**Product**
A bedside machine that slowly raises and lowers a patient's relaxed arm after shoulder surgery, so that the joint doesn't stiffen. Hospital groups buy it for their equipment pools, use it ward by ward and repair it in their own workshops.

**Patients and movement**
- Patients 1.40 to 2.00 m tall, in bed or a wheelchair, shoulder 900 to 1,100 mm above the floor
- Either arm; a technician converts it with hand tools
- Elbow straight or at a right angle
- Arm of 6.5 kg, centre of gravity 330 mm from the shoulder
- 0 to 110° with the elbow straight, 30 to 110° bent; 45 to 130° a minute
- Up to four hours' use a day

**Safety**
- IEC 60601-1
- The patient can stop it with the free hand
- It reverses at a set resistance
- The arm stays up if power fails
- With the arm on, no tipping on a 10° slope, or under a push of 15% of the total weight at 1.5 m

**Fit and handling**
- Floor area of the base at most 1.0 x 1.5 m
- Bed frames leave 150 mm free above the floor
- At most 35 kg; comes apart by hand into loads of at most 20 kg
- One person moves it between beds
- 230 V mains through a standard C13 lead, at most 50 W

**Care**
- Hard surfaces bear hospital disinfectant; fabrics on the skin come off for washing at 60 °C
- Motor, boards, switches and covers can be replaced with hand tools

**Business**
- 150 machines a year
- Works cost at most €3,200; tooling at most €20,000 in all
- The maker has a general metalworking, assembly and electronics shop, with regular suppliers of castings, forgings, extrusions, mouldings, formed and printed plastics, springs, textiles and coatings

The designer's answer:

**What the arm asks of the machine**

The arm weighs 64 N. At 330 mm that is 21 N·m about the shoulder. I allow 3.3 kg for the splint, at about 0.5 m when it is fully out, another 16 N·m, so the drive must lift 37 N·m with the arm level. I rate it at 40 N·m.

The structure has a harder case. The arm lies beside the machine, not over it. With the cross slide fully toward the bed it hangs about 610 mm sideways from the column, and at the worst tilt of the head its centre of gravity is 485 mm toward the foot of the bed. With head and splint this tilts the upper works by about 100 N·m.

**Standing beside any bed**

A clamp on the bed rail would save the base, but it can't serve a wheelchair and must fit every rail. I choose a castor stand with two long legs under the bed. Their tops are 117 mm above the floor and the deck's is 125, below the 150 allowed.

A symmetric base would put the front castor 364 mm from the column, like the rear one, and its wheel only 342 mm when it swings inward. The machine without its splint, 27.4 kg, would then resist with 27.4 × 9.81 × 0.342 = 92 N·m. Arm and splint take off about 19, leaving 73. The push needs 0.15 × 37.2 kg × 9.81 × 1.5 = 82 N·m. So one front leg is 950 mm long and runs along the bed, with its castor 978 mm out. A counterweight would eat the mass limit instead.

**Height without a second motor**

The height is set once per patient, so an electric lifting column isn't worth its cost. A 70 mm tube slides 300 mm in an 80 mm one, in acetal guides that are still 222 mm apart at full height. A 170 N gas spring carries the roughly 17 kg above it. A three-arm knob clamps the tube through a brass shoe. Below the guide a spring pin catches in one of 31 holes, 10 mm apart, and holds the tube when the knob is loose.

Above the column, a swivel indexes in 15° steps. Two square posts slip over pegs on its plate, so the control box and everything on it lift off after two knobs are undone.

**Reaching over the patient**

Two cross tubes, 18 x 2.5 mm and 75 mm apart, slide 300 mm in PTFE bushes. At full reach they carry about 70 N·m at the bush. Shared by two tubes of 417 mm³ section modulus, that is 84 MPa in S355. The arm also twists the pair by about 55 N·m. Slit clamps in both uprights hold the tubes against turning, so each takes half in torsion: 27,500 × 9 / 7,502 = 33 MPa.

The head tilts on a pin in four positions, 25° apart. A 6 mm dowel at 23 mm radius takes the same 55 N·m as 2.4 kN, or 85 MPa in shear. A spring draws it home and a knob locks it.

**Lifting slowly, and never dropping**

A planetary gearmotor straight on the shoulder is compact, but the arm can drive it backward. It needs a brake, and a failed brake drops the arm. I use a single-start worm of module 1.5 on a 21 mm pitch diameter. Its lead angle is atan(1.5/21) = 4.1°, so it holds without power.

The 166:1 gearmotor and the 50-tooth wheel turn 3,000 rpm into 130° a minute. Its 2.3 N·m × 50 at 36% efficiency gives 41 N·m. The current limit allows 55, which puts 55 / 0.0375 = 1.5 kN along the worm. Two angular contact bearings with a static rating of 2.6 kN take it. Worm and wheel are a bought, matched set. The 20 mm output shaft runs in two 6004 bearings.

A potentiometer reads the angle. Limit switches trip between the end of the shaft's 120° swing and a hard stop about 9.5° beyond it. Motor current tells the controller when to reverse.

**One splint for every arm**

The lever is stainless tube, 30 x 15 x 2. At the 55 N·m limit it sees 55,000 / 1,176 = 47 MPa. A slider in it moves the elbow 120 mm in 10 mm steps, and a rod in the forearm tube moves the hand 200 mm. Upper arms are about 0.186 of body height, so 260 to 372 mm; with the elbow bent the splint sets from 252 to 372.

Separate left and right splints would double the stock of a hospital pool. Instead the same pieces go together mirrored. The lever sits on three flats and moves on by one, the trough's carrier is flat and fits either face of the elbow fork, and the trough turns round.

**Making 150 a year**

The tooling limit decides the plastics. One injection mould for a box cover about 380 mm tall would take most of it. The four large covers are therefore vacuum formed in ABS over simple tools, which asks for leaning sides (3° on the box's front) and generous radii. Trough, hand shell and hand control are printed in nylon powder, tumbled and lacquered against disinfectant.

Metal is sawn, laser-cut, bent, turned or milled, with no castings. Legs and columns are stock tube. Plates are flat where they can be. The bores of tilt pin and wrist are reamed after welding.

**Leads and electronics**

The lever carries no wires yet, so no lead has to follow the driven joint. The elbow switch and strain gauges called for below will change that. One coiled lead runs from the box to the head and takes up the slide and the tilt. It plugs into the left or right socket, which tells the controller the side.

A medical supply gives 24 V. A relay and a transistor in series feed the motor bridge. The stop key on the hand control, or its lead pulled out, drops both.

**Building and repairing it**

The base is welded, then column, swivel and box frame go on. The cross tubes pass through the cheeks before the outer upright closes them. The gearbox is built on the bench and hung on the strut; the splint follows. For a new motor, the lever, the trunk support, the head's covers and two spur gears come off, then three screws free motor and plate.

**Check against the brief**

- Shoulder height: met; 883 to 1,121 mm is available at every tilt, in steps of 10 mm.
- Patient size: upper arm not assured with the elbow bent. 252 to 372 mm only just spans the average arms, and people vary, so the slider's travel must grow. Forearm settings, about 100 to 300 mm, to be tested on people.
- Either arm: met with hexagon keys, but it takes many steps. I accept that for one set of parts.
- Elbow: met, straight or 90°.
- Arm load: not yet shown. By calculation it is 37 N·m with the splint fully out, against 40, which leaves under a tenth. The 36% efficiency is to be tested; below 37 / (2.3 × 50) = 32% the gearmotor must be larger.
- Range and speed: 110° is met with the elbow straight. The top speed of 130° a minute has nothing in hand and must be measured under load; a shortfall also asks for a stronger motor. The low speed needs 1,040 rpm at the motor, to be tested. The 30° limit for a bent arm is missed: no sensor reads the elbow, so staff must set it. A switch at the elbow must hold that limit unless the arm is straight, though its lead then crosses the driven joint.
- Holding without power: met at rest, since 4.1° holds with any friction above 0.07, and greased bronze on steel has about 0.1; creep under vibration to be tested.
- Stop by the patient: met; the stop key in the free hand cuts the motor's feed twice, and the worm holds the arm.
- Reversing: missed on the way down, to be tested on the way up. Worm friction makes motor current a coarse measure of force. On the way down a stiff shoulder can bear the whole 37 N·m of arm and splint before the current rises. Strain gauges on the lever, past the worm, must measure the force instead; their lead crosses the driven joint too, and needs cores in the coiled one. Whether they tell a stiff shoulder from a light arm is to be tested.
- Slope of 10°: estimated at 12.9° even on the shorter legs that the next line names, to be tested.
- Push: not yet shown, as the estimate leaves under a tenth. Legs of 635, 250 and 900 mm, the first two splayed by 22°, would resist about 100 N·m at middle settings, but 69 to 82 against 80 with the cross slide at an end and the splint fully out. To resist 88 N·m there, a tenth more than the push, the edges must lie (88 − 69) / (36.4 × 9.81) = 0.053 m further out. So the legs are 715, 325 and 950 mm long, the first two splayed by 26°, which moves the edges out by at least 54 mm where the centre of gravity faces them, but the one away from the bed by only about 40. From 69 / (36.4 × 9.81) = 0.193 m, that gives (0.193 + 0.054) × 37.2 × 9.81 = 90 N·m against 82, or 85 if that last edge is the worst. The longer base gets more in the way, and a push at 1.5 m must confirm it; if it tips, the base needs ballast.
- Floor area: met, 0.98 x 1.44 m with the castors swung outward.
- Under the bed: met, 125 mm.
- At a wheelchair: not shown; its wheels must clear the long legs, to be laid out with common chairs.
- Mass: the rated figure is 27.7 kg, but my piece weights add up to about 31. Either meets 35; to be weighed.
- Loads apart: met by estimate, about 18 and 13 kg. With the box off, the gas spring would drive an unclamped column up. The spring pin therefore holds the inner column until someone pulls it, which sets the height in steps.
- Moving by one person: four castors; to be tested.
- Mains: met; C14 inlet, and a 45 W supply of which the motor takes 24 × 0.4 = 10 W, or 24 × 0.54 = 13 W at its current limit. With the supply's losses and 0.5 W for the electronics, that stays well below 50 W.
- Cleaning: pads and cuffs pull off hook tape; wash and lacquer life to be tested. Alcohol can craze ABS and acrylic and harden vinyl, so covers, lens and key films need the same test, and another plastic where they fail.
- Repairs: met; motor, boards, limit switches and covers are screwed on, and the hand control's keys are replaced with their board. Motor and limit switches share one connector in the head, so a single new one must be wired into it.
- Four hours a day: to be tested, above all the motor's brushes and the slide bushes, whose edges I estimate near 8 MPa, the lasting limit of plain PTFE. They are carbon-filled.
- Other IEC 60601-1 clauses: earth bond, leakage and the rest to be tested.
- Cost and tooling: not costed, so both limits stay open until suppliers have quoted. Formed covers, printed shells, stock tube, the bought worm set and the hand-set column serve them.

The model that follows has neither the elbow switch nor the strain gauges yet. Still to be worked out are their places on a splint that is mirrored for the other arm, the way of their leads over the shaft's swing and, for the switch, the lever's 120 mm slide, and the cores, plugs and inputs that they need. Both protect the patient, so both hold up the release.

design.py (build123d, millimetres) builds the pieces and their assembly, and ends with product, the parts list, where each made piece names the folder of its shop programs. Its other words: bodies: what moves as one, the first standing still; joins: how the copies of a body hold; joints: a tree, each at 0 in the pose drawn; after: joints that move first; holds_by: the pair that keeps a setting, or hand, or load; stops: copies that meet at the end of a range; couples: gears, screws, belts and cables; followers: pushed along until they touch; springs: their two ends; cables: drawn only; order: each copy with the way it comes from, and how far; show: about six seconds of the product at work; comes_out: pulls right out; carries: the load of its use; yearly: how many are made in a year; spec: the ratings, loads, sizes and flows of such a product; turn: leaves its place by turning; drives: what moves each axis; tools: tool points with their payload; unit: two parts of one bought reducer or screw. Part 1 of 5:

FILE: design.py
"""Bedside shoulder passive motion machine: a castor stand, a control box, a cross slide, a motor head and an arm splint."""

import collections
import functools
import math

from build123d import *



# ---------------------------------------------------------------- sizes: base and column
CASTOR_HEIGHT, CASTOR_WHEEL, CASTOR_TRAIL, CASTOR_INSET = 67, 50, 22, 25
LEG_WIDTH, LEG_HEIGHT, LEG_WALL, LEG_CORNER = 25, 50, 2.5, 4
LONG_LEG, SHORT_LEG, LEG_SPLAY = 715, 325, 26
FRONT_LEG, FRONT_SPLAY = 950, 82  # the front leg runs along the bed, as far as the splint overhangs
LEG_APEX = (55, 62)  # where a long and a short leg meet
CASTOR_BUSH = 16
DECK_THICK, DECK_INNER, DECK_OUTER, DECK_GUSSET = 8, -52, 110, 90  # the plate that ties the legs under the column
FOOT_CIRCLE, FOOT_PILOT, FOOT_RIM, FOOT_PLUG = 50, 20, 3, 10
GAS_BODY, GAS_ROD_D, GAS_CONE, GAS_SOCKET = 22, 10, 24, 8.5  # the lower guide centres the gas spring, and its rod seats itself in a cone in the foot
COLUMN_D, COLUMN_WALL, COLUMN_TOP, COLUMN_KNOB_Z = 80, 2, 742, 715
RISER_D, RISER_WALL, RISER_LENGTH, RISER_STROKE, RISER_SLOT = 70, 2, 570, 300, 7.2
COLUMN_PIN_Z, COLUMN_STEP, PIN_BOSS = 680, 10, 8  # below the upper guide a spring pin holds the inner column, through its wall and 3 clear when pulled
GUIDE_RIM, GUIDE_LENGTH, GUIDE_PLAY, BORE_PLAY, GUIDE_SCREW = 3, 45, 0.3, 0.8, 9  # the play takes up the scatter of the tube's bore
SHOE_THICK, SHOE_ARC, SHOE_HEIGHT, SHOE_WINDOW = 2, 38, 24, (24.6, 28)  # the shoe spreads the column knob's force over the tube
CROWN_D, CROWN_THICK, CROWN_PLUG, SWIVEL_PIN = 90, 6, 15, 22
THRUST_BORE, THRUST_THICK, SWIVEL_BUSH, SWIVEL_FLANGE, SWIVEL_FLOAT = 62, 2, 25, 2, 0.1  # the plate turns on a thrust washer and in a bronze bush
SWIVEL_D, SWIVEL_THICK, SWIVEL_CAP = 156, 6, 34
SWIVEL_SPOT, SWIVEL_LAND = 35, 5.5  # the bush's flange lies on a spot face, sized from the plate's underside, so that the sheet's scatter stays out of the end float
CAP_CIRCLE, CAP_THREAD, SHIELD_NOTCH = 13, 12, (23, 18)  # three screws hold the cap, so that no drag can turn it
INDEX_RADIUS, INDEX_ANGLE, INDEX_STEP, INDEX_HOLE, INDEX_BOSS = 27, 135, 15, 5.3, 25  # the pin catches 4.5 deep and lifts 1.5 clear
# A stop screw keeps the splint over the legs: 0 to 30 degrees for a left arm, and from its second hole 45 to 75 for a right one
SWIVEL_TURN, SWIVEL_RIGHT, SWIVEL_STOP, SWIVEL_STOP_ANGLE, SWIVEL_SLOT = 30, 45, 25, 70, 8.9
STOP_PIN, STOP_SLOT = 6, 6.4  # the hardened dowels of stops and index
PLUNGER_PIN, PLUNGER_HOLE, PLUNGER_LIFT, PLUNGER_SHORT, PLUNGER_LONG = 5, 5.1, 6, 10, 30
BOSS_D, BOSS_HEIGHT, BOSS_HOLE = 15, 10, 10.5  # an M10 tap runs on through the hole under its boss
PEG_D, PEG_HEIGHT, PEG_SCREW_H = 18, 75, 48  # the pegs inside the posts
SHIELD_WIDTH, SHIELD_THICK = 84, 2
SHIELD_PATH = [(-52, 1), (-36, 1), (-16, 30), (0, 30)]  # y and height of the middle of the sheet

FRONT_MITRE = (LEG_SPLAY + FRONT_SPLAY) / 2
LEG_TOP = CASTOR_HEIGHT + LEG_HEIGHT
DECK_TOP = LEG_TOP + DECK_THICK
COLUMN_BORE = COLUMN_D - 2 * COLUMN_WALL
COLUMN_LENGTH = COLUMN_TOP - DECK_TOP - FOOT_RIM
RISER_BORE = RISER_D - 2 * RISER_WALL
RISER_TOP = COLUMN_TOP + GUIDE_RIM
SHOE_RADIUS = RISER_D / 2 + 0.03  # over the chrome
CROWN_TOP = RISER_TOP + CROWN_THICK
CROWN_LAND = CROWN_THICK - 0.5  # the spigot inside the thrust washer
CAP_SEAT = SWIVEL_LAND + SWIVEL_FLANGE + SWIVEL_FLOAT - SWIVEL_THICK
SWIVEL_TOP = CROWN_TOP + SWIVEL_THICK

# ---------------------------------------------------------------- sizes: control box (heights above the swivel plate)
POST, POST_X, POST_Y, POST_LENGTH, POST_FLAT, POST_SEAT, SPACER_LENGTH = 25, 66, 2, 390, 13, 16, 22
BOX_HALF, BOX_TOP, BOX_BOTTOM, BOX_ARCH, BOX_CORNER, BOX_EDGE = 81.5, 453, 72, 15, 14, 8
BOX_WALL, BACK_WALL = 2.6, 2.1  # what sheets of 5 and 3 thin to
FORMED, FORMED_SIDE = 0.15, 0.25  # how much thicker the top and the sides of a formed cover may come out
BOX_DRAFT, LAP_DRAFT, BOX_SEAM, BOX_RIM, BOX_BACK = 3, 1.5, -12, 3, 23  # the sides lean to leave the forming tools
BELLY_Y, BELLY_SAG, WAIST_Y, NOSE_Y = -91, 8, -60, -86
BELLY_TOP, WAIST_LOW, WAIST_HIGH, WAIST_ARCH, NOSE_LOW, NOSE_HIGH = 270, 290, 340, 12, 377, 388
HOLSTER = [(9, 50, 4), (9, 91, 11), (32, 91, 10), (32, 179, 14), (47, 194, 14), (47, 256, 14)]  # half its floor, with radii: the control's lead, grip and head
HOLSTER_FLOOR, HOLSTER_FLARE = -78, 30
STRAP_H, STRAP_WIDTH, STRAP_THICK, STRAP_WEB, STRAP_SLOT, STRAP_TAIL = 162, 28, 1.5, (58, 66), (5, 33), 45  # each end loops round a web between two slots
PANEL_Y, PANEL_WIDTH, PANEL_DEPTH, PANEL_THICK, PANEL_SLOPE = -56, 136, 54, 1.5, 45
SOCKET_PITCH, SOCKET_ROW, SOCKET_HOLE, PANEL_SCREW_X = 46, -11, 16.5, 62
INLET_Y, INLET_H, INLET_FLANGE, INLET_BODY, INLET_SCREWS = -42, 176, (44, 90), (28, 62), (32, 77)
COVER_SCREW_Y, COVER_SCREW_H = -3, (124, 212, 375)
COVER_SLOT, BUFFER_HOLE, SLIDE_KNOB_HOLE, POST_NOTCH_H, WAIST_SCREWS = 24, 20, 10, 101, (26, 26)
TUBE_Y, TUBE_LOW, TUBE_PITCH, TUBE_D, TUBE_WALL = -32, 247, 75, 18, 2.5
CHEEK_X, CHEEK_THICK, CHEEK_LOW, CHEEK_HIGH = 64, 20, 230, 348
CHEEK_SCREW_H, BRIDGE_SCREW_H, BRIDGE_THICK, BUSH_D = (267, 302), (303, 341), 8, 22
BARB, BARB_LENGTH, BUSH_SLIT = 0.3, 2.4, 3
BUFFER_D, BUFFER_LENGTH = 16, 20
CHASSIS_HALF, CHASSIS_LOW, CHASSIS_HIGH, CHASSIS_THICK, CHASSIS_SCREW_H = 74, 98, 259, 1.5, (110, 247)
SUPPLY_SIZE, SUPPLY_H, SUPPLY_SCREW_X = (86, 52, 28), 128, 27
MAIN_BOARD, MAIN_BOARD_H, MAIN_HOLES, BOARD_THICK, STANDOFF = (96, 76), 200, (86, 66), 1.6, 8
SUPPLY_PLUG, HEAD_PLUG, CONTROL_PLUG, SERVICE_PLUG = (-30, -29), (-25, 30), (6, 30), (28, 30)  # J1 to J4 of the main board
EARTH_STUD, REAR_SOCKET, MAINS_PLUG, MAINS_SEAT, BOND_WASHER = (42, 249), (-15, 285), (8, 16, 18), (38, -4, 8), 0.6

POST_FRONT, POST_BACK = POST_Y - POST / 2, POST_Y + POST / 2
CHEEK_FRONT = WAIST_Y + BOX_WALL + BRIDGE_THICK  # the cover lies on the clamp bridge
TUBE_H = (TUBE_LOW, TUBE_LOW + TUBE_PITCH)
BUFFER_H = TUBE_LOW + TUBE_PITCH / 2
LAP_LEAN = math.tan(math.radians(LAP_DRAFT))
BELLY_RADIUS = (80**2 + BELLY_SAG**2) / (2 * BELLY_SAG)

# ---------------------------------------------------------------- sizes: cross slide and hanger
INNER_X, OUTER_X, UPRIGHT_D, UPRIGHT_WALL, UPRIGHT_LOW, UPRIGHT_TOP = -238, 282, 32, 2, 941, 1107
STOW_D, STOW_LENGTH, STOW_SHANK, STOW_NECK = 20, 120, 12, 14
# A slit bar in each upright clamps both cross tubes against turning; its screws bear on it through spacers in the upright's wall
CLAMP_WIDTH, CLAMP_THICK, CLAMP_END, CLAMP_SLIT, CLAMP_SLIT_TO, CLAMP_SPACER, UPRIGHT_HOLE = 25, 12, 13, 5, 28, (10, 4), 10.2
HANGER_Z, HANGER_END, HANGER_FACE, HANGER_WALL, HANGER_KNOB_X, COPE_START = 973, -215, -331, 4, -310, 8
FLANGE_D, FLANGE_THICK, FLANGE_SEAT = 58, 5, 30
TILT, TILT_STEPS, TILT_RADIUS, TILT_HOLE, TILT_LIFT, TILT_SEAT = 32, (-25, 0, 25, 50), 23, 6.1, 6, 8.8  # the index holes, jig-drilled after welding
HANGER_PIN, HANGER_PIN_LENGTH, HANGER_BORE, HANGER_PLAY, HANGER_GROOVE, HANGER_HOLE = 25, 70, 72, 0.1, 20, 8.5
# A spring behind a web in the hanger tube draws the index dowel home with 50 N, and its cap keeps the pin in
HANGER_WEB, HANGER_STEM, TILT_SPRING, TILT_WIRE, TILT_FITTED, TILT_FREE, TILT_CAP = 78, 12, 21, 1.8, 20, 32, 3
SLEEVE, SLEEVE_WALL, SLEEVE_CORNER, SLEEVE_X, SLEEVE_TO, SLEEVE_KNOB = 25, 2, 3, -355, 100, 64
STRUT, STRUT_WALL, STRUT_CORNER, STRUT_AT, STRUT_END = 20, 2, 2.5, 60, 125
# The sleeve's block goes on the pin's square from either side, and the strut on its spigot from either end, for the left and the right arm
PIN_SQUARE, SQUARE_PLAY, SQUARE_CORNERS, PIN_WASHER, STRUT_SPIGOT = 16, 0.06, 21.5, (23, 4), 15.7
TRUNK_BAR, TRUNK_FROM, TRUNK_TO, TRUNK_GROOVE, TRUNK_SCREWS = 20, 50, 258, 2, (214, 238)
TRUNK_WIDTH = 20.6  # milled to the sleeve's bore, so that the plate keeps clear of the head
BAR_CHAMFER = 0.8  # the long edges of spigot and trunk bar clear the round corners inside their tubes
TRUNK_IN, TRUNK_OUT = 37, 8  # right out, bar and plate still leave 25 to the splint's sweep
TRUNK_X, TRUNK_THICK, TRUNK_PAD = -381, 3, 5
TRUNK_HALF = [(28, 14), (40, 45), (40, 110), (20, 146)]  # the plate is symmetric about its screws, and turns round for the other arm; its inner half
TAPE_THICK, TRUNK_TAPE, TRUNK_TAPE_AT = 2, (50, 100), 80  # the pads and cuffs pull off hook tape, to be washed

TRUNK_MIDDLE = sum(TRUNK_SCREWS) / 2
TRUNK_OUTLINE = [(TRUNK_MIDDLE + k * x, y) for k in (1, -1) for x, y in TRUNK_HALF[::k]]

# ---------------------------------------------------------------- sizes: motor head (x along it, y down, z out of its face)
HEAD_AT = (133, 74, -300)  # the shoulder axis from the hanger pin, and the plane of the face
HEAD_NEAR, HEAD_FAR, HEAD_HALVES, HEAD_SAG = -50, 136, (57, 61, 52), 12
HEAD_WALL, HEAD_ROOF, HEAD_FLOOR = 2.2, -3, -73  # inside the covers
HEAD_RIM, HEAD_LAP, HEAD_DRAFT, HEAD_EDGE = -56, 4, 3.5, 6
HEAD_BOSS, HEAD_BOSS_TOP, HEAD_BOSS_HOLE, FACE_THICK, FACE_INSET = 41, 10, 25, 1, 11
FACE_SCREWS = [(-9, -42), (-9, 42), (107, -32), (107, 32)]
LEAD_ENTRY_Z, LEAD_HOLE, LEAD_D, COIL_RADIUS, COIL_PITCH = -42, 10, 4, 8, 8.5
HEAD_RATIO, SPUR_TEETH, SPUR_MODULE, SPUR_WIDTH, SPUR_HUB, SPUR_BORE = 166, 36, 1, 7, 16, 8
WHEEL_TEETH, WORM_MODULE, WHEEL_OUTSIDE, WORM_LENGTH, WORM_HUB, BACKLASH = 50, 1.5, 80, 30, 15, 0.1
WORM_X, WORM_Z, WORM_NEAR, WORM_FAR, WORM_PIN, WORM_PIN_Y, WORM_SHIM = 48, -29, -32, 34, 3, -19.5, 0.5
WHEEL_WIDTH, STOP_RADIUS, STOP_OVER, END_FLOAT = 14, 28, 8, 0.1
SHAFT_D, SHAFT_COLLAR, SHAFT_TAIL, SHAFT_END, KEY, KEY_LENGTH = 20, 25, 6, -70, 6, 14
SHAFT_FLATS, SHAFT_PLAY, SHAFT_SWING = 6.5, 0.02, 120  # the lever sits on three flats, and goes on by one for the other arm; the shaft swings through just that step
SHAFT_PRESS, WORM_PRESS, KEY_DEPTH, KEY_HUB, TAIL_FLAT, SPUR_FLAT = 0.01, 0.006, 3.5, 2.8, 1.5, 1  # k6 seats; keyways to DIN 6885
BEARING_RELIEF, SEAL, SEAL_TRACK, STOP_DEPTH, LID_PILOT, LID_HOLE = (30, 0.7), (28, 6), 19.9, 5, 2.5, 12.5  # the bearing slips over the seal's track
CASE_FRONT, CASE_BACK, CASE_ROOM, CASE_ROOF = -7, -46, 81, -20
CASE_HALF, CASE_NEAR, CASE_STEP, CASE_FAR, CASE_NOSE, CASE_NOSE_TOP = 49, -44, 21, 67, 34, 7
OUTER_BEARING_Z, INNER_BEARING_Z, LID_THICK = -19, -49, 7
LID_SCREWS, MOUNT_SCREWS = [(13, -44), (13, 44)], [(-33, -36), (-33, 36)]
FLANGE_SCREWS, FLANGE_THREAD = [(61, -14), (62, -41), (41, -12.5)], 10  # x and z
PLATE_FROM, MOTOR_PLATE_THICK, MOTOR_D, MOTOR_LENGTH, MOTOR_PILOT, MOTOR_CIRCLE = 34.5, 4, 32, 80, 16, 25
CAM_BASE, CAM_LOBE, CAM_CREST, CAM_THICK = 11, 14.3, 10, 6
# Switches of the Omron SS-5GL2 pattern: the roller stands 17 from their screws on the cam's base, trips at 14.5, and stands 13.7 from them on the crest
SWITCH_BODY, SWITCH_FOOT, SWITCH_HOLES, SWITCH_HINGE, SWITCH_SWING, ROLLER_D, ROLLER_ASIDE = (10.2, 19.8, 6.4), 2.9, 9.5, (-8.2, 8.3), 14, 4.8, 6.5
SWITCH_ANGLE, SWITCH_RADIUS = 77, 28  # each is slid on its plate to trip midway between the swing's end and the hard stop
SWITCH_PLATE, SWITCH_SLOTS, SWITCH_SET = (12, 36, 2), 28, 3
SENSOR_POSTS, SENSOR_LIFT, SENSOR_EARS, SENSOR_PLATE_THICK = [(32, -8), (32, 8)], 9, 15, 2
HEAD_PLATE_THICK = 5
CONNECTOR_X, CONNECTOR = 57, (14, 24, 7)  # the lead unplugs here

WORM_PITCH_D = 2 * WORM_X - WHEEL_TEETH * WORM_MODULE
MOTOR_X = WORM_X + SPUR_TEETH * SPUR_MODULE
STRUT_FROM = 2 * HEAD_AT[1] - STRUT_END
LID_BACK = CASE_BACK - LID_THICK
HEAD_TOP, HEAD_BACK, CASE_BOSS_TOP = HEAD_ROOF + HEAD_WALL, HEAD_FLOOR - HEAD_WALL, HEAD_ROOF - 0.5
SPUR_Y = WORM_NEAR - MOTOR_PLATE_THICK - 1

# ---------------------------------------------------------------- sizes: splint (x along the arm, y outward, z up)
FLEXION, SHOULDER_RANGE = 49.5, 110
LEVER_Z, LEVER_HEIGHT, LEVER_WIDTH, LEVER_WALL, LEVER_CORNER, LEVER_FROM, LEVER_TO = 15, 30, 15, 2, 2.5, 18, 232
LEVER_SCREW, LEVER_PLUNGER, HUB_RECESS = 150, 220, 22
SLIDER_FROM, SLIDER_PLAY, SLIDER_OUT, SLIDER_STEP, SLIDER_GROOVE = 22, 0.2, 120, 10, 4.5  # inside the lever
FOREARM_Y, ARM_Y = -72, -158  # the forearm tube, and the line of the patient's forearm
FORK_FROM, FORK_HALF, FORK_OUTER, FORK_INNER, FORK_DOWEL, FORK_SCREWS = 283, 18, 8, -38, (318, 1), [(294, -6.5), (294, 6.5)]
ELBOW_X, ELBOW_Y, ELBOW_WIDTH, ELBOW_HEIGHT, ELBOW_PIN, ELBOW_PLAY, ELBOW_INDEX = 312, -98, 24, 25, 10, 0.03, 50
LINK_END, LINK_OUTER, LINK_NOSE, LINK_LUG, LINK_SOCKET, LINK_TIP, LINK_KNOB = 346, -59, 11, 6, 24, 364, 355
LINK_KEY, LINK_KEY_X = 5, 336
SECTOR_RADIUS, SECTOR_THICK, SECTOR_SCREWS = 58, 4, [(337, -101), (337, -87)]
FOREARM_D, FOREARM_WALL, FOREARM_FROM, FOREARM_TO = 14, 1.5, 332, 595
COLLAR_D, COLLAR_FROM, COLLAR_LENGTH, COLLAR_KNOB = 23, 587, 32, 606
ROD_D, ROD_FROM, ROD_BEND, ROD_IN, ROD_OUT = 10, 420, 15, 80, 120  # the rod's travel
ROD_KEYS, ROD_GROOVE, ROD_KEY_TIP, ROD_KEY_LENGTH = (600, 611), (3.6, 2), 3.5, 8  # two fixed dog points in a groove under the rod
WRIST_X, WRIST_D, WRIST_THICK, WRIST_TURN = 715, 22, 14, 35
WRIST_SPIGOT, WRIST_PLAY, WRIST_SOCKET, WRIST_STOP, WRIST_GROOVE, WRIST_WASHER = 10, 0.06, 6.5, 8, 3.5, 1.6
WIRE_D, WIRE_DROP, WIRE_BEND, WIRE_END, WIRE_SCREW = 10, -56, 15, 600, (610, -66)
SHELL_WALL = 3
SHELL_ROWS = [(456, 37, -30, -43), (474, 38, -27, -43), (494, 39, -24, -43), (516, 40, -22, -43), (538, 41, -26, -44), (564, 41, -46, -39),
              (592, 41, -62, -25), (620, 39, -62, -15), (648, 37, -62, -18), (670, 32, -60, -32), (684, 20, -57, -45)]  # x, half width, edge, middle
KEEL = [(600, -66), (545, -60), (514, -45), (470, -45)]
KEEL_SLOT, KEEL_SLOT_AT, WRIST_AT = (11, 3), (538, -52), 504
# A cuff is one washable, padded band with a loop face. Its whole width runs through the ring and folds back, and the hook tab on its tail grips anywhere,
# so it draws down 60 further than it stands, round a wrist of 55 x 35
Cuff = collections.namedtuple("Cuff", "x floor lean arch fold tilt corner hem")  # heights from its floor; the fold's centre, the ring's tilt, the corner by the ring, the hem's end
HAND_CUFF, WRIST_CUFF = Cuff(635, -76, 12, 60, (51, 26), 5, (35, 8), (45.5, -0.5)), Cuff(488, -49, 0, 28, (50, 18), 35, (14, 14), (26, -2.5))
CUFF_BAND, CUFF_WIDTH, CUFF_ARCH, CUFF_CORNER, BINDING = 3, 56, 44, 22, (7, 4)  # the bindings are drawn solid
CUFF_TAPE, TAIL_ARC, HOOK_ARC, HOOK_THICK = (36, 25), 135, 50, 2.5
RING_WIRE, RING_HEIGHT = 3, 14
# The carrier is flat and the bracket symmetric: for the other arm they go on the fork's other face, and the trough turns round on its screws
CARRIER_THICK, CARRIER_FROM, CARRIER_OUTER, CARRIER_INNER, BRACKET_KNOB, BRACKET_DOWEL = 5, 262, 6, -56, (290, -28), (309, -22)
BRACKET_THICK, BRACKET_RADIUS, BRACKET_FROM, BRACKET_TO, BRACKET_OUTER, BRACKET_LOW = 6, 9, 186, 236, -22, -88
BRACKET_PITCH, BRACKET_SCREW_Y, CLINCH_HOLE, STRAP_STUD_Z = 28, -47, 6.4, -65
TROUGH_Y, TROUGH_FLOOR, TROUGH_FLAT, TROUGH_CORNER, TROUGH_FLARE, TROUGH_RIM = -172, -75, 10, 54, 25, -31  # it takes an upper arm of 116, which clears the trunk pad
TROUGH_SIDE = [(177, -90), (252, -90), (252, -72), (234, -70, 15), (214, TROUGH_RIM, 8), (177, TROUGH_RIM, 6)]  # low at the elbow, where a bent forearm leaves it
TROUGH_PAD, TROUGH_PAD_X, TROUGH_TAPE = 4, (179, 210, 228), 25  # the pad is longer on the floor than up the sides

BRACKET_X = (BRACKET_FROM + BRACKET_TO) / 2
BRACKET_SCREWS = [BRACKET_X + k * BRACKET_PITCH / 2 for k in (-1, 1)]
BRACKET_TOP, BRACKET_FOOT = -FORK_HALF - CARRIER_THICK, BRACKET_LOW + BRACKET_THICK
SLIDER_HEIGHT, SLIDER_WIDTH = (v - 2 * (LEVER_WALL + SLIDER_PLAY) for v in (LEVER_HEIGHT, LEVER_WIDTH))
SLIDER_TO = FORK_DOWEL[0] - STOP_PIN / 2
FORK_GAP = SLIDER_HEIGHT + 0.1
LINK_HALF = ELBOW_HEIGHT / 2 + 0.1
WIRE_X = WRIST_X + WRIST_THICK

# ---------------------------------------------------------------- sizes: hand control (z = 0 on its face)
CONTROL_AT, CONTROL_TURN = (-713, -695, 803), (45, 40, -165)  # in the patient's free hand
CONTROL_FOOT, CONTROL_NECK, CONTROL_TIP, CONTROL_GRIP, CONTROL_HALF = -86, 8, 84, 33, 48
CONTROL_DEPTH, CONTROL_WALL, CONTROL_RIM, CONTROL_FACE, FILM = 32, 2.5, 4.5, 3, 0.3
CONTROL_SCREWS = [(-68, -19), (-68, 19), (60, -32), (60, 32)]
CONTROL_BOARD_Z, CONTROL_LEAD_Z, LEAD_PLUG, KEY_POST = -12, -21, (-58, 0), (-18, 0)
KEYS, STOP_KEY = [(63, -8), (63, 8), (-3, -16), (-3, 16), (-9, 0), (-27, 0), (-48, 0)], (-31, -17)
START_KEY = (STOP_KEY[0], -STOP_KEY[1])
KEY_PILLOW, KEY_RISE, KEY_CAP, KEY_GAP = 14, 0.7, 8, 0.4  # the keys are embossed in the closed films and work at 2 to 3 N; the caps under them
DISPLAY_X, DISPLAY_ROW, DISPLAY_WINDOW, LENS_LAP, LENS_THICK = 41, 8.5, (12, 52), 3, 1.5

# ---------------------------------------------------------------- standard parts
PITCH = {2: 0.4, 3: 0.5, 4: 0.7, 5: 0.8, 6: 1, 8: 1.25, 10: 1.5}
CLEAR = {2: 2.4, 3: 3.4, 4: 4.5, 5: 5.5, 6: 6.6, 8: 9, 10: 11}
HEX_KEY = {2: 1.5, 3: 2, 4: 2.5, 5: 3, 6: 4, 8: 5, 10: 5}
CAP_HEAD = {2: 3.8, 3: 5.5, 4: 7, 5: 8.5, 6: 10, 8: 13}
BUTTON_HEAD = {3: 5.7, 4: 7.6, 5: 9.5, 6: 10.5, 8: 14}
NUT = {3: (5.5, 2.4), 4: (7, 3.2), 5: (8, 4), 6: (10, 4.8)}
KNOB_TIP = {6: 4.5, 8: 6, 10: 7}
SLIP, TAPPING_PILOT, TAPPING_CLEAR = 0.1, 2.3, 3.2  # the play of drawn bar and tube in their holes; the holes for a 2.9 tapping screw
DOWEL_FIT, PLUG_GRIP = 0.02, 0.08  # dowel holes are reamed under size, and the ribs of tube plugs stand over size
BEARING_6004, BEARING_7000 = (20, 27, 42, 12), (10, 15.1, 26, 8)  # bore, inner ring, outside, width
BALL_7000 = 4.8

BASE = (Align.CENTER, Align.CENTER, Align.MIN)
TOP = (Align.CENTER, Align.CENTER, Align.MAX)
PX, NX, PY, NY, PZ, NZ = (1, 0, 0), (-1, 0, 0), (0, 1, 0), (0, -1, 0), (0, 0, 1), (0, 0, -1)


# ---------------------------------------------------------------- features
def polar(radius, angle):
    return radius * math.cos(math.radians(angle)), radius * math.sin(math.radians(angle))


def seat(at, way):
    """The place whose z axis points along way."""
    return Plane(at, z_dir=way).location


def level(z):
    return Plane.XY.offset(z)


def front(y):
    """The upright plane at y; it is drawn on in x and z, and looks toward -y."""
    return Plane.XZ.offset(-y)


def side(x):
    return Plane.YZ.offset(x)


def outline(points, plane=Plane.XY, radius=0):
    """A closed outline. A point may carry its own corner radius as a third number."""
    area = sum(a[0] * b[1] - a[1] * b[0] for a, b in zip(points, [*points[1:], points[0]]))
    with BuildSketch(plane) as sketch:
        Polygon(*[p[:2] for p in points[:: 1 if area > 0 else -1]], align=None)
        for p in points:
            if r := p[2] if len(p) > 2 else radius:
                fillet(sketch.vertices().sort_by_distance((*p[:2], 0))[0], r)
    return sketch.sketch


def parallel(shape, grow, plane):
    """A smooth outline of lines and arcs, grown all round and laid on a plane."""
    with BuildSketch(plane) as sketch:
        with BuildLine():
            for edge in shape.edges():
                rim = [(edge @ t, (edge % t).cross(Vector(PZ))) for t in (0, 0.5, 1)]
                out = -grow if shape.face().is_inside(rim[1][0] + rim[1][1] * 0.1) else grow
                points = [at + normal * out for at, normal in rim]
                if edge.geom_type == GeomType.LINE:
                    Line(points[::2])
                else:
                    ThreePointArc(points)
        make_face()
    return sketch.sketch


def section(points):
    """Half the section of a turned piece, in radius and z."""
    return outline(points, Plane.XZ)


def round_bar(at, way, d, length, mode=Mode.ADD):
    with Locations(seat(at, way)):
        Cylinder(d / 2, length, align=BASE, mode=mode)


def block(x, y, z, mode=Mode.ADD):
    """A block between two values on each axis."""
    with Locations(tuple(sum(span) / 2 for span in (x, y, z))):
        Box(*(abs(b - a) for a, b in (x, y, z)), mode=mode)


def hole(at, way, d, depth, lead=0):
    """A hole from at along way, with a 45 degree lead-in or countersink."""
    round_bar(at, way, d, depth, Mode.SUBTRACT)
    if lead:
        with Locations(seat(at, way)):
            Cone(d / 2 + lead, d / 2, lead, align=BASE, mode=Mode.SUBTRACT)


def tapped(at, way, size, depth):
    """A blind thread, drilled 2.5 pitches deeper."""
    hole(at, way, size, depth)
    hole(at, way, round(size - PITCH[size] + 0.01, 1), depth + 2.5 * PITCH[size])


def countersunk(at, way, size, depth):
    hole(at, way, CLEAR[size], depth, (2.25 * size - CLEAR[size]) / 2)


def arc_slot(radius, start, end, width, plane=Plane.XY):
    with BuildSketch(plane) as sketch:
        SlotArc(Edge.make_three_point_arc(*(polar(radius, a) for a in (start, (start + end) / 2, end))), width)
    return sketch.sketch


def tube_section(width, height, wall, corner, plane):
    with BuildSketch(plane) as sketch:
        RectangleRounded(width, height, corner)
        RectangleRounded(width - 2 * wall, height - 2 * wall, corner - wall, mode=Mode.SUBTRACT)
    return sketch.sketch


def strip(path, thick, radius, plane):
    """The section of a bent strip, from the corners of its middle line and its inner bend radius."""
    with BuildSketch(plane) as sketch:
        with BuildLine():
            FilletPolyline(*path, radius=radius + thick / 2)
        trace(line_width=thick)
    return sketch.sketch


def belt(wheels, thick, plane):
    """The section of a band whose middle line runs round wheels (x, y, radius). It turns left round a positive radius; its ends have none."""
    runs = []
    for (*a, ra), (*b, rb) in zip(wheels, wheels[1:]):
        heading = math.degrees(math.atan2(b[1] - a[1], b[0] - a[0]) - math.asin((rb - ra) / math.dist(a, b)))
        runs.append((Vector(*a) + polar(ra, heading - 90), Vector(*b) + polar(rb, heading - 90)))
    with BuildSketch(plane) as sketch:
        with BuildLine():
            for (start, end), after in zip(runs, [*runs[1:], None]):
                Line(start, end)
                if after:
                    TangentArc(end, after[0], tangent=end - start)
        trace(line_width=thick)
    return sketch.sketch


def creases(part, keep):
    """The sharp edges of a part whose middles pass the test keep."""
    faces = {}
    for face in part.faces():
        for edge in face.edges():
            faces.setdefault(edge, []).append(face)
    return [e for e, f in faces.items() if len(f) == 2 and keep(e @ 0.5) and f[0].normal_at(e @ 0.5).get_angle(f[1].normal_at(e @ 0.5)) > 8]


def gear_outline(module, teeth, plane):
    """Involute teeth of 20 degrees, with the middle of a gap on +x."""
    pitch, pressure = module * teeth / 2, math.radians(20)
    base, tip, root = pitch * math.cos(pressure), pitch + module, pitch - 1.25 * module

    def half_gap(r):
        roll = math.acos(min(base / r, 1))
        return 90 / teeth + math.degrees(BACKLASH / 2 / pitch + math.tan(roll) - roll - math.tan(pressure) + pressure)

    with BuildSketch(plane) as sketch:
        with BuildLine():
            for k in range(teeth):
                gap, step = 360 * k / teeth, 360 / teeth
                Line(polar(root, gap - half_gap(root)), polar(root, gap + half_gap(root)))
                ThreePointArc(*(polar(r, gap + half_gap(r)) for r in (root, pitch, tip)))
                Line(polar(tip, gap + half_gap(tip)), polar(tip, gap + step - half_gap(tip)))
                ThreePointArc(*(polar(r, gap + step - half_gap(r)) for r in (tip, pitch, root)))
        make_face()
    return sketch.sketch


# ---------------------------------------------------------------- frames
BOX = Pos(0, 0, SWIVEL_TOP)
PANEL = Pos(0, PANEL_Y, NOSE_HIGH + PANEL_Y - NOSE_Y) * Rot(PANEL_SLOPE, 0, 0)
INLET = Pos(BOX_HALF + (INLET_Y - BOX_SEAM) * math.tan(math.radians(BOX_DRAFT)), INLET_Y, INLET_H) * Rot(0, 0, -BOX_DRAFT) * Plane.YZ.location
CHASSIS = front(POST_BACK + CHASSIS_THICK).location
HANGER = Plane((0, TUBE_Y, HANGER_Z), x_dir=(0, *polar(-1, TILT)), z_dir=PX).location
HEAD = HANGER * Pos(HEAD_AT)
SHAFT = HEAD * Rot(0, 0, -FLEXION)
ARM = SHAFT * Pos(0, 0, LEVER_Z + LEVER_WIDTH / 2) * Rot(90, 0, 0)
FOREARM = ARM * Pos(0, FOREARM_Y, 0)
HAND = ARM * Pos(0, ARM_Y, 0)
CONTROL = Location(CONTROL_AT, CONTROL_TURN)
TROUGH = ARM * Pos(0, TROUGH_Y, 0)
CUFF_SEATS = [Pos(cuff.x, 0, cuff.floor) * Rot(0, -cuff.lean, 0) for cuff in (HAND_CUFF, WRIST_CUFF)]

SOCKETS = [(k * SOCKET_PITCH, SOCKET_ROW) for k in (-1, 0, 1)]
PANEL_SCREWS = [(k * PANEL_SCREW_X, SOCKET_ROW) for k in (-1, 1)]
FOOT_SCREWS = [polar(FOOT_CIRCLE / 2, a) for a in (45, 135, 225, 315)]
CAP_SCREWS = [polar(CAP_CIRCLE / 2, a) for a in (90, 210, 330)]
SWIVEL_STOPS = [polar(SWIVEL_STOP, SWIVEL_STOP_ANGLE + turn) for turn in (0, SWIVEL_RIGHT)]
MOTOR_SCREWS = [polar(MOTOR_CIRCLE / 2, a) for a in (45, 135, 225, 315)]
SWITCHES = [Rot(0, 0, k * SWITCH_ANGLE) * Pos(SWITCH_RADIUS, -k * ROLLER_ASIDE, LID_BACK - SWITCH_PLATE[2]) * Rot(180, 0, 0) for k in (-1, 1)]
SWITCH_SEATS = [place * Pos(0, 0, SWITCH_BODY[2] / 2) * Rot(turn, 0, 0) for place, turn in zip(SWITCHES, (180, 0))]  # both levers trail on the cam


def corners(size, centre=(0, 0)):
    return [(centre[0] + i * size[0] / 2, centre[1] + k * size[1] / 2) for i in (-1, 1) for k in (-1, 1)]


def on_belly(x, lift=0):
    """The place on the curved front of the box, at the strap's height."""
    turn = math.degrees(math.asin(x / BELLY_RADIUS))
    return Pos(0, BELLY_Y + BELLY_RADIUS, STRAP_H) * Rot(0, 0, turn) * front(-BELLY_RADIUS - lift).location


def leg_place(heading, rear, upside_down):
    """Long legs reach under the bed, the short one away from it, the front one along it; one of each pair lies upside down."""
    return Pos(LEG_APEX[0], rear * LEG_APEX[1], LEG_TOP - LEG_HEIGHT / 2) * Rot(0, 0, rear * heading) * Rot(180 * upside_down, 0, 0)


# ================================================================ base and column
def leg(length, mitre):
    with BuildPart() as part:
        extrude(tube_section(LEG_WIDTH, LEG_HEIGHT, LEG_WALL, LEG_CORNER, side(-LEG_WIDTH)), length + LEG_WIDTH)
        split(bisect_by=Plane((0, 0, 0), z_dir=(*polar(1, -mitre), 0)))
        hole((length - CASTOR_INSET, 0, LEG_HEIGHT / 2), NZ, CASTOR_BUSH, LEG_HEIGHT)
    return part.part


def make_long_leg():
    return leg(LONG_LEG, LEG_SPLAY)


def make_short_leg():
    return leg(SHORT_LEG, LEG_SPLAY)


def make_front_long_leg():
    return leg(LONG_LEG, FRONT_MITRE)


def make_front_short_leg():
    return leg(FRONT_LEG, FRONT_MITRE)


def make_castor_bush():
    r = CASTOR_BUSH / 2 - 0.05
    with BuildPart() as part:
        revolve(section([(0, 0), (r - 0.5, 0), (r, 0.5), (r, LEG_HEIGHT - 0.5), (r - 0.5, LEG_HEIGHT), (0, LEG_HEIGHT)]))
        tapped((0, 0, 0), PZ, 10, 24)  # M10 castor stem
    return part.part


def make_deck():
    def over_leg(x):
        return x, LEG_APEX[1] + abs(x - LEG_APEX[0]) * math.tan(math.radians(LEG_SPLAY))

    gusset = Vector(LEG_APEX[0], -LEG_APEX[1]) + polar(DECK_GUSSET, -FRONT_SPLAY)
    with BuildPart() as part:
        extrude(outline([over_leg(DECK_INNER), LEG_APEX, over_leg(DECK_OUTER), (gusset.X, gusset.Y), (DECK_INNER, -over_leg(DECK_INNER)[1])], radius=6), DECK_THICK)
        hole((0, 0, 0), PZ, FOOT_PILOT + 0.3, DECK_THICK)
        for x, y in FOOT_SCREWS:
            hole((x, y, 0), PZ, CLEAR[8], DECK_THICK)
    return part.part


def make_column_foot():
    pilot, rim, plug, top = FOOT_PILOT / 2, COLUMN_D / 2, COLUMN_BORE / 2 - 0.1, FOOT_RIM + FOOT_PLUG
    with BuildPart() as part:
        revolve(section([(0, -4), (pilot - 1, -4), (pilot, -3), (pilot, 0), (rim, 0), (rim, FOOT_RIM), (plug, FOOT_RIM), (plug, top - 1), (plug - 1, top),
                         (0, top)]))
        hole((0, 0, top), NZ, GAS_SOCKET, top + 4, (GAS_CONE - GAS_SOCKET) / 2)
        for x, y in FOOT_SCREWS:
            hole((x, y, top), NZ, 8, top + 4)  # M8
    return part.part


def make_column_tube():
    with BuildPart() as part:
        Cylinder(COLUMN_D / 2, COLUMN_LENGTH, align=BASE)
        hole((0, 0, 0), PZ, COLUMN_BORE, COLUMN_LENGTH)
        hole((0, -COLUMN_D / 2, COLUMN_LENGTH - COLUMN_TOP + COLUMN_KNOB_Z), PY, BOSS_HOLE, COLUMN_D)  # the knob's tip in front, the key screw's behind
        hole((COLUMN_D / 2, 0, COLUMN_LENGTH - COLUMN_TOP + COLUMN_PIN_Z), NX, BOSS_HOLE, COLUMN_D / 2)  # the spring pin
    return part.part


def weld_boss(size, height, d=BOSS_D):
    with BuildPart() as part:
        revolve(section([(0, 0), (d / 2, 0), (d / 2, height - 0.5), (d / 2 - 0.5, height), (0, height)]))
        hole((0, 0, 0), PZ, size, height)
    return part.part


def make_pin_boss():
    return weld_boss(10, PIN_BOSS)


def make_column_boss():
    return weld_boss(10, BOSS_HEIGHT)


def make_boss_m10():
    return weld_boss(10, BOSS_HEIGHT)


def make_boss_m8():
    return weld_boss(8, BOSS_HEIGHT)


def make_boss_m6():
    return weld_boss(6, BOSS_HEIGHT, 12)


def make_index_boss():
    return weld_boss(10, INDEX_BOSS)


def make_upper_guide():
    bore, body = (RISER_D + GUIDE_PLAY) / 2, (COLUMN_BORE - BORE_PLAY) / 2
    with BuildPart() as part:
        revolve(section([(bore + 0.5, -GUIDE_LENGTH), (body - 1, -GUIDE_LENGTH), (body, 1 - GUIDE_LENGTH), (body, 0), (COLUMN_D / 2, 0),
                         (COLUMN_D / 2, GUIDE_RIM), (bore + 1, GUIDE_RIM), (bore, GUIDE_RIM - 1), (bore, 0.5 - GUIDE_LENGTH)]))
        hole((0, COLUMN_D / 2, COLUMN_KNOB_Z - COLUMN_TOP), NY, BOSS_HOLE, COLUMN_D / 2)  # the key screw keeps the guide in
        extrude(shoe_window(), COLUMN_D / 2, dir=NY, mode=Mode.SUBTRACT)
    return part.part


def shoe_window():
    return outline(corners_round(SHOE_WINDOW, (0, COLUMN_KNOB_Z - COLUMN_TOP)), front(0), 2.5)


def make_clamp_shoe():
    with BuildPart() as part:
        with BuildSketch():
            with BuildLine():
                CenterArc((0, 0), SHOE_RADIUS + SHOE_THICK / 2, 270 - SHOE_ARC / 2, SHOE_ARC)
            trace(line_width=SHOE_THICK)
        extrude(amount=SHOE_HEIGHT / 2, both=True)
    return part.part


def make_lower_guide():
    land, plug, bore = (COLUMN_BORE - BORE_PLAY) / 2, RISER_BORE / 2 - 0.1, GAS_BODY / 2 + 0.5
    with BuildPart() as part:
        revolve(section([(bore + 2, -15), (land - 1, -15), (land, -14), (land, 0), (plug, 0), (plug, 17), (plug - 1, 18), (bore, 18), (bore, -13)]))
        for k in (-1, 1):
            hole((k * plug, 0, GUIDE_SCREW), (-k, 0, 0), TAPPING_PILOT, 12)
    return part.part


def make_inner_column():
    with BuildPart() as part:
        Cylinder(RISER_D / 2, RISER_LENGTH, align=TOP)
        hole((0, 0, 0), NZ, RISER_BORE, RISER_LENGTH)
        with BuildSketch(front(RISER_D / 2)):  # the key screw's slot stops both ends of the stroke
            with Locations((0, COLUMN_KNOB_Z - RISER_TOP - RISER_STROKE / 2)):
                SlotCenterToCenter(RISER_STROKE, RISER_SLOT, rotation=90)
        extrude(amount=5, mode=Mode.SUBTRACT)
        hole((-RISER_D / 2, 0, GUIDE_SCREW - RISER_LENGTH), PX, TAPPING_CLEAR, RISER_D)
        for rise in range(0, RISER_STROKE + 1, COLUMN_STEP):
            hole((RISER_D / 2, 0, COLUMN_PIN_Z - RISER_TOP - rise), NX, INDEX_HOLE, 5)
    return part.part


def make_column_crown():
    plug, rim, spigot, pin = RISER_BORE / 2 - 0.05, CROWN_D / 2, THRUST_BORE / 2 - 0.1, SWIVEL_PIN / 2 - 0.03
    shelf, top = CROWN_THICK - THRUST_THICK, CROWN_THICK + SWIVEL_THICK + CAP_SEAT
    with BuildPart() as part:
        revolve(section([(0, -CROWN_PLUG), (plug - 1, -CROWN_PLUG), (plug, 1 - CROWN_PLUG), (plug, 0), (rim, 0), (rim, shelf), (spigot, shelf),
                         (spigot, CROWN_LAND), (pin, CROWN_LAND), (pin, top - 0.5), (pin - 0.5, top), (0, top)]))
        tapped((0, 0, -CROWN_PLUG), PZ, 8, 11)  # M8 for the gas spring
        for x, y in CAP_SCREWS:
            tapped((x, y, top), NZ, 5, CAP_THREAD)
        for turn in range(0, SWIVEL_RIGHT + SWIVEL_TURN + 1, INDEX_STEP):
            hole((*polar(INDEX_RADIUS, INDEX_ANGLE + turn), CROWN_LAND), NZ, INDEX_HOLE, PLUNGER_LIFT + 1)
        for x, y in SWIVEL_STOPS:
            tapped((x, y, CROWN_LAND), NZ, 5, CAP_THREAD)
    return part.part


def make_swivel_plate():
    with BuildPart() as part:
        Cylinder(SWIVEL_D / 2, SWIVEL_THICK, align=TOP)
        hole((0, 0, 0), NZ, SWIVEL_BUSH, SWIVEL_THICK)
        hole((0, 0, 0), NZ, SWIVEL_SPOT, SWIVEL_THICK - SWIVEL_LAND)
        hole((*polar(INDEX_RADIUS, INDEX_ANGLE), 0), NZ, BOSS_HOLE, SWIVEL_THICK)
        for k in (-1, 1):
            hole((k * POST_X, POST_Y, 0), NZ, CLEAR[8], SWIVEL_THICK)  # the pegs float in these until the posts and their knobs have lined them up
        extrude(arc_slot(SWIVEL_STOP, SWIVEL_STOP_ANGLE - SWIVEL_TURN, SWIVEL_STOP_ANGLE, SWIVEL_SLOT), SWIVEL_THICK, dir=NZ, mode=Mode.SUBTRACT)
    return part.part


def make_swivel_bush():
    """Pressed into the plate and greased. Its flange runs under the cap."""
    bore, body, rim = SWIVEL_PIN / 2, (SWIVEL_BUSH + 0.04) / 2, SWIVEL_CAP / 2
    foot, land = 0.2 - SWIVEL_THICK, SWIVEL_LAND - SWIVEL_THICK
    with BuildPart() as part:
        revolve(section([(bore, foot), (body - 0.4, foot), (body, foot + 0.4), (body, land), (rim, land), (rim, land + SWIVEL_FLANGE), (bore, land + SWIVEL_FLANGE)]))
    return part.part


def make_swivel_cap():
    with BuildPart() as part:
        Cylinder(SWIVEL_CAP / 2, SWIVEL_THICK, align=BASE)
        for x, y in CAP_SCREWS:
            hole((x, y, 0), PZ, CLEAR[5], SWIVEL_THICK)
    return part.part


def make_post_peg():
    r = PEG_D / 2 - 0.1
    with BuildPart() as part:
        revolve(section([(0, 0), (r, 0), (r, PEG_HEIGHT - 1), (r - 1, PEG_HEIGHT), (0, PEG_HEIGHT)]))
        tapped((0, 0, 0), PZ, 8, 17)
        hole((0, -PEG_D / 2, PEG_SCREW_H), PY, 6, PEG_D)  # M6 for the post's knob
    return part.part


def make_swivel_shield():
    with BuildPart() as part:
        extrude(strip(SHIELD_PATH, SHIELD_THICK, SHIELD_THICK, side(-SHIELD_WIDTH / 2)), SHIELD_WIDTH, dir=PX)
        extrude(outline(corners_round(SHIELD_NOTCH), level(20), 4), 20, mode=Mode.SUBTRACT)  # way for the cap's screws
    return part.part


# ================================================================ control box
def post(k):
    """The post on the side k. The right one's knob sits on a flat across its corner."""
    with BuildPart() as part:
        Box(POST, POST, POST_LENGTH, align=BASE)
        hole((0, 0, 0), PZ, PEG_D, PEG_HEIGHT + 2, 1)
        for h in CHEEK_SCREW_H:
            hole((k * (CHEEK_X - POST_X), POST / 2, h), NY, CLEAR[5], POST)
        for h in CHASSIS_SCREW_H:
            tapped((k * (CHEEK_X - POST_X), POST / 2, h), NY, 5, 11)
        for h in COVER_SCREW_H:
            tapped((k * POST / 2, COVER_SCREW_Y - POST_Y, h), (-k, 0, 0), 4, 9)
        if k < 0:
            hole((0, -POST / 2, PEG_SCREW_H), PY, CLEAR[6], POST / 2)
        else:
            corner = (*polar(POST_FLAT, -45), PEG_SCREW_H)
            hole(corner, (1, -1, 0), POST_SEAT, POST)
            hole(corner, (-1, 1, 0), CLEAR[6], POST_FLAT)
    return part.part


def make_left_post():
    return post(-1)


def make_right_post():
    return post(1)


def make_knob_block():
    with BuildPart() as part:
        Box(POST, POST, SPACER_LENGTH, align=BASE)
        hole((0, 0, 0), PZ, CLEAR[6], SPACER_LENGTH)
    return part.part


def make_slide_cheek():
    with BuildPart() as part:
        extrude(outline([(POST_FRONT, CHEEK_LOW), (POST_FRONT, CHEEK_HIGH), (CHEEK_FRONT, CHEEK_HIGH, 2), (CHEEK_FRONT, CHEEK_LOW, 8)],
                        side(-CHEEK_THICK / 2)), CHEEK_THICK)
        for h in TUBE_H:
            hole((CHEEK_THICK / 2, TUBE_Y, h), NX, BUSH_D, CHEEK_THICK, 0.5)
        hole((CHEEK_THICK / 2, TUBE_Y, BUFFER_H), NX, 5, CHEEK_THICK)  # M5 for the buffer
        for h in CHEEK_SCREW_H:
            tapped((0, POST_FRONT, h), NY, 5, 12)
        for h in BRIDGE_SCREW_H:
            tapped((0, CHEEK_FRONT, h), PY, 4, 10)
    return part.part

def make_slide_bush():
    """Its slit lets the barb pass and snap out behind the cheek; the tube then keeps it open."""
    bore, body, barb = TUBE_D / 2 + 0.1, BUSH_D / 2, -CHEEK_THICK - 0.1
    end = barb - BARB_LENGTH
    with BuildPart() as part:
        revolve(section([(bore + 0.5, end), (body - 0.3, end), (body + BARB, barb - 0.6), (body + BARB, barb), (body, barb), (body, 0), (12.5, 0), (12.5, 1.5),
                         (bore + 0.5, 1.5), (bore, 1), (bore, end + 0.5)]))
        block((0, BUSH_D), (-BUSH_SLIT / 2, BUSH_SLIT / 2), (end, CHEEK_THICK), Mode.SUBTRACT)
    return part.part


def make_clamp_bridge():
    pitch = BRIDGE_SCREW_H[1] - BRIDGE_SCREW_H[0]
    with BuildPart() as part:
        extrude(outline(corners_round((2 * CHEEK_X, pitch), grow=7), radius=4), BRIDGE_THICK)
        hole((0, 0, 0), PZ, 8, BRIDGE_THICK)  # M8 for the slide knob
        for x, y in corners(WAIST_SCREWS):
            hole((x, y, 0), PZ, 3, BRIDGE_THICK)  # M3 for the cover
        for x, y in corners((2 * CHEEK_X, pitch)):
            countersunk((x, y, BRIDGE_THICK), NZ, 4, BRIDGE_THICK)
    return part.part


def make_chassis():
    with BuildPart() as part:
        with BuildSketch():
            with Locations((0, (CHASSIS_LOW + CHASSIS_HIGH) / 2)):
                RectangleRounded(2 * CHASSIS_HALF, CHASSIS_HIGH - CHASSIS_LOW, 6)
            with Locations([(k * CHEEK_X, h) for k in (-1, 1) for h in CHASSIS_SCREW_H]):
                Circle(CLEAR[5] / 2, mode=Mode.SUBTRACT)
            with Locations([(k * SUPPLY_SCREW_X, SUPPLY_H) for k in (-1, 1)]):
                Circle(CLEAR[3] / 2, mode=Mode.SUBTRACT)
            with Locations(corners(MAIN_HOLES, (0, MAIN_BOARD_H))):
                Circle(4.2 / 2, mode=Mode.SUBTRACT)  # clinch stand-offs M3
            with Locations(EARTH_STUD):
                Circle(4 / 2, mode=Mode.SUBTRACT)  # clinch stud M4
        extrude(amount=CHASSIS_THICK)
    return part.part


def make_main_board():
    with BuildPart() as part:
        Box(*MAIN_BOARD, BOARD_THICK, align=BASE)
        for x, y in corners(MAIN_HOLES):
            hole((x, y, 0), PZ, 3.2, BOARD_THICK)
    return part.part


def box_outline(y, grow):
    """The box seen from the front: straight sides, arched top and bottom."""
    high, low = BOX_TOP - BOX_ARCH, BOX_BOTTOM + BOX_ARCH
    with BuildSketch() as sketch:
        with BuildLine():
            ThreePointArc((BOX_HALF, high), (0, BOX_TOP), (-BOX_HALF, high))
            Line((-BOX_HALF, high), (-BOX_HALF, low))
            ThreePointArc((-BOX_HALF, low), (0, BOX_BOTTOM), (BOX_HALF, low))
            Line((BOX_HALF, low), (BOX_HALF, high))
        make_face()
        fillet(sketch.vertices(), BOX_CORNER)
    return parallel(sketch.sketch, grow, front(y))


def box_profile(x, inset):
    """The box seen from the side, at x: belly, waist, nose and the panel's slope."""
    out = (x / 80) ** 2
    belly, rise = BELLY_Y + BELLY_SAG * out, 110
    bends = [(belly, BELLY_TOP), (WAIST_Y, WAIST_LOW), (WAIST_Y, WAIST_HIGH - WAIST_ARCH * out), (NOSE_Y, NOSE_LOW), (NOSE_Y, NOSE_HIGH)]
    with BuildSketch(side(x)) as sketch:
        add(outline([(40, 40), (belly, 40), *[(*p, 11) for p in bends], (NOSE_Y + rise, NOSE_HIGH + rise), (40, NOSE_HIGH + rise)]))
        if inset:
            offset(amount=-inset, kind=Kind.INTERSECTION)
    return sketch.sketch


def holster_outline(y, grow):
    return parallel(outline([*HOLSTER, *[(-x, h, r) for x, h, r in HOLSTER[::-1]]]), grow, front(y))


@functools.cache
def front_body(inset, rim=BOX_RIM):
    """The front cover as a solid, or with an inset the room inside it."""
    lean = math.tan(math.radians(BOX_DRAFT))
    with BuildPart() as part:
        loft([box_outline(y, (y - BOX_SEAM) * (lean if y < BOX_SEAM else LAP_LEAN) - inset) for y in (rim, BOX_SEAM, -100)], ruled=True)
        loft([box_profile(x, inset) for x in (-90, 0, 90)], mode=Mode.INTERSECT)
        fillet(creases(part.part, lambda p: p.Y < rim - 0.1), BOX_EDGE - inset)
        grow = inset * math.tan(math.radians(45 - HOLSTER_FLARE / 2))
        loft([holster_outline(HOLSTER_FLOOR + inset - y, grow + y * math.tan(math.radians(HOLSTER_FLARE))) for y in (0, 14)], mode=Mode.SUBTRACT)
        fillet(creases(part.part, lambda p: abs(p.Y - HOLSTER_FLOOR - inset) < 0.01 and p.Z > BOX_BOTTOM + 10), 2 + inset)
        fillet(creases(part.part, lambda p: p.Y < WAIST_Y), 4 - inset)
    return part.part


def back_grow(y):
    """How far the back cover, which laps over the front one's rim, stands out at y."""
    return (2 * BOX_RIM - BOX_SEAM - y) * LAP_LEAN + BACK_WALL + 0.1


@functools.cache
def back_body(inset, rim=BOX_SEAM):
    with BuildPart() as part:
        loft([box_outline(y, back_grow(y) - inset) for y in (rim, BOX_BACK - inset)])
        fillet(part.edges().group_by(Axis.Y)[-1], BOX_EDGE - inset)
    return part.part


def cover_screw_holes():
    for k in (-1, 1):
        for h in COVER_SCREW_H:
            hole((k * (BOX_HALF + 4), COVER_SCREW_Y, h), (-k, 0, 0), CLEAR[4], 8)


def cover_slot(h, x=0):
    """The way for a cross tube, open to the rim."""
    with BuildSketch(side(x)) as sketch:
        SlotCenterPoint((0, h), (TUBE_Y, h), COVER_SLOT)
    return sketch.sketch


POST_NOTCH = [(POST_FRONT - 1, BOX_BOTTOM - 12), (POST_FRONT - 1, POST_NOTCH_H, 4), (BOX_RIM + 12, POST_NOTCH_H), (BOX_RIM + 12, BOX_BOTTOM - 12)]
POST_INSIDE = POST_X - POST / 2 - 1


def inlet_window():
    return outline(corners_round(INLET_BODY, (INLET_Y, INLET_H), 0.5), side(BOX_HALF), 3.5)


def strap_slots():
    width, length = STRAP_SLOT
    with BuildSketch(front(BELLY_Y)) as sketch:
        with Locations([(k * x, STRAP_H) for k in (-1, 1) for x in (STRAP_WEB[0] - width / 2, STRAP_WEB[1] + width / 2)]):
            SlotOverall(length, width, rotation=90)
    return sketch.sketch
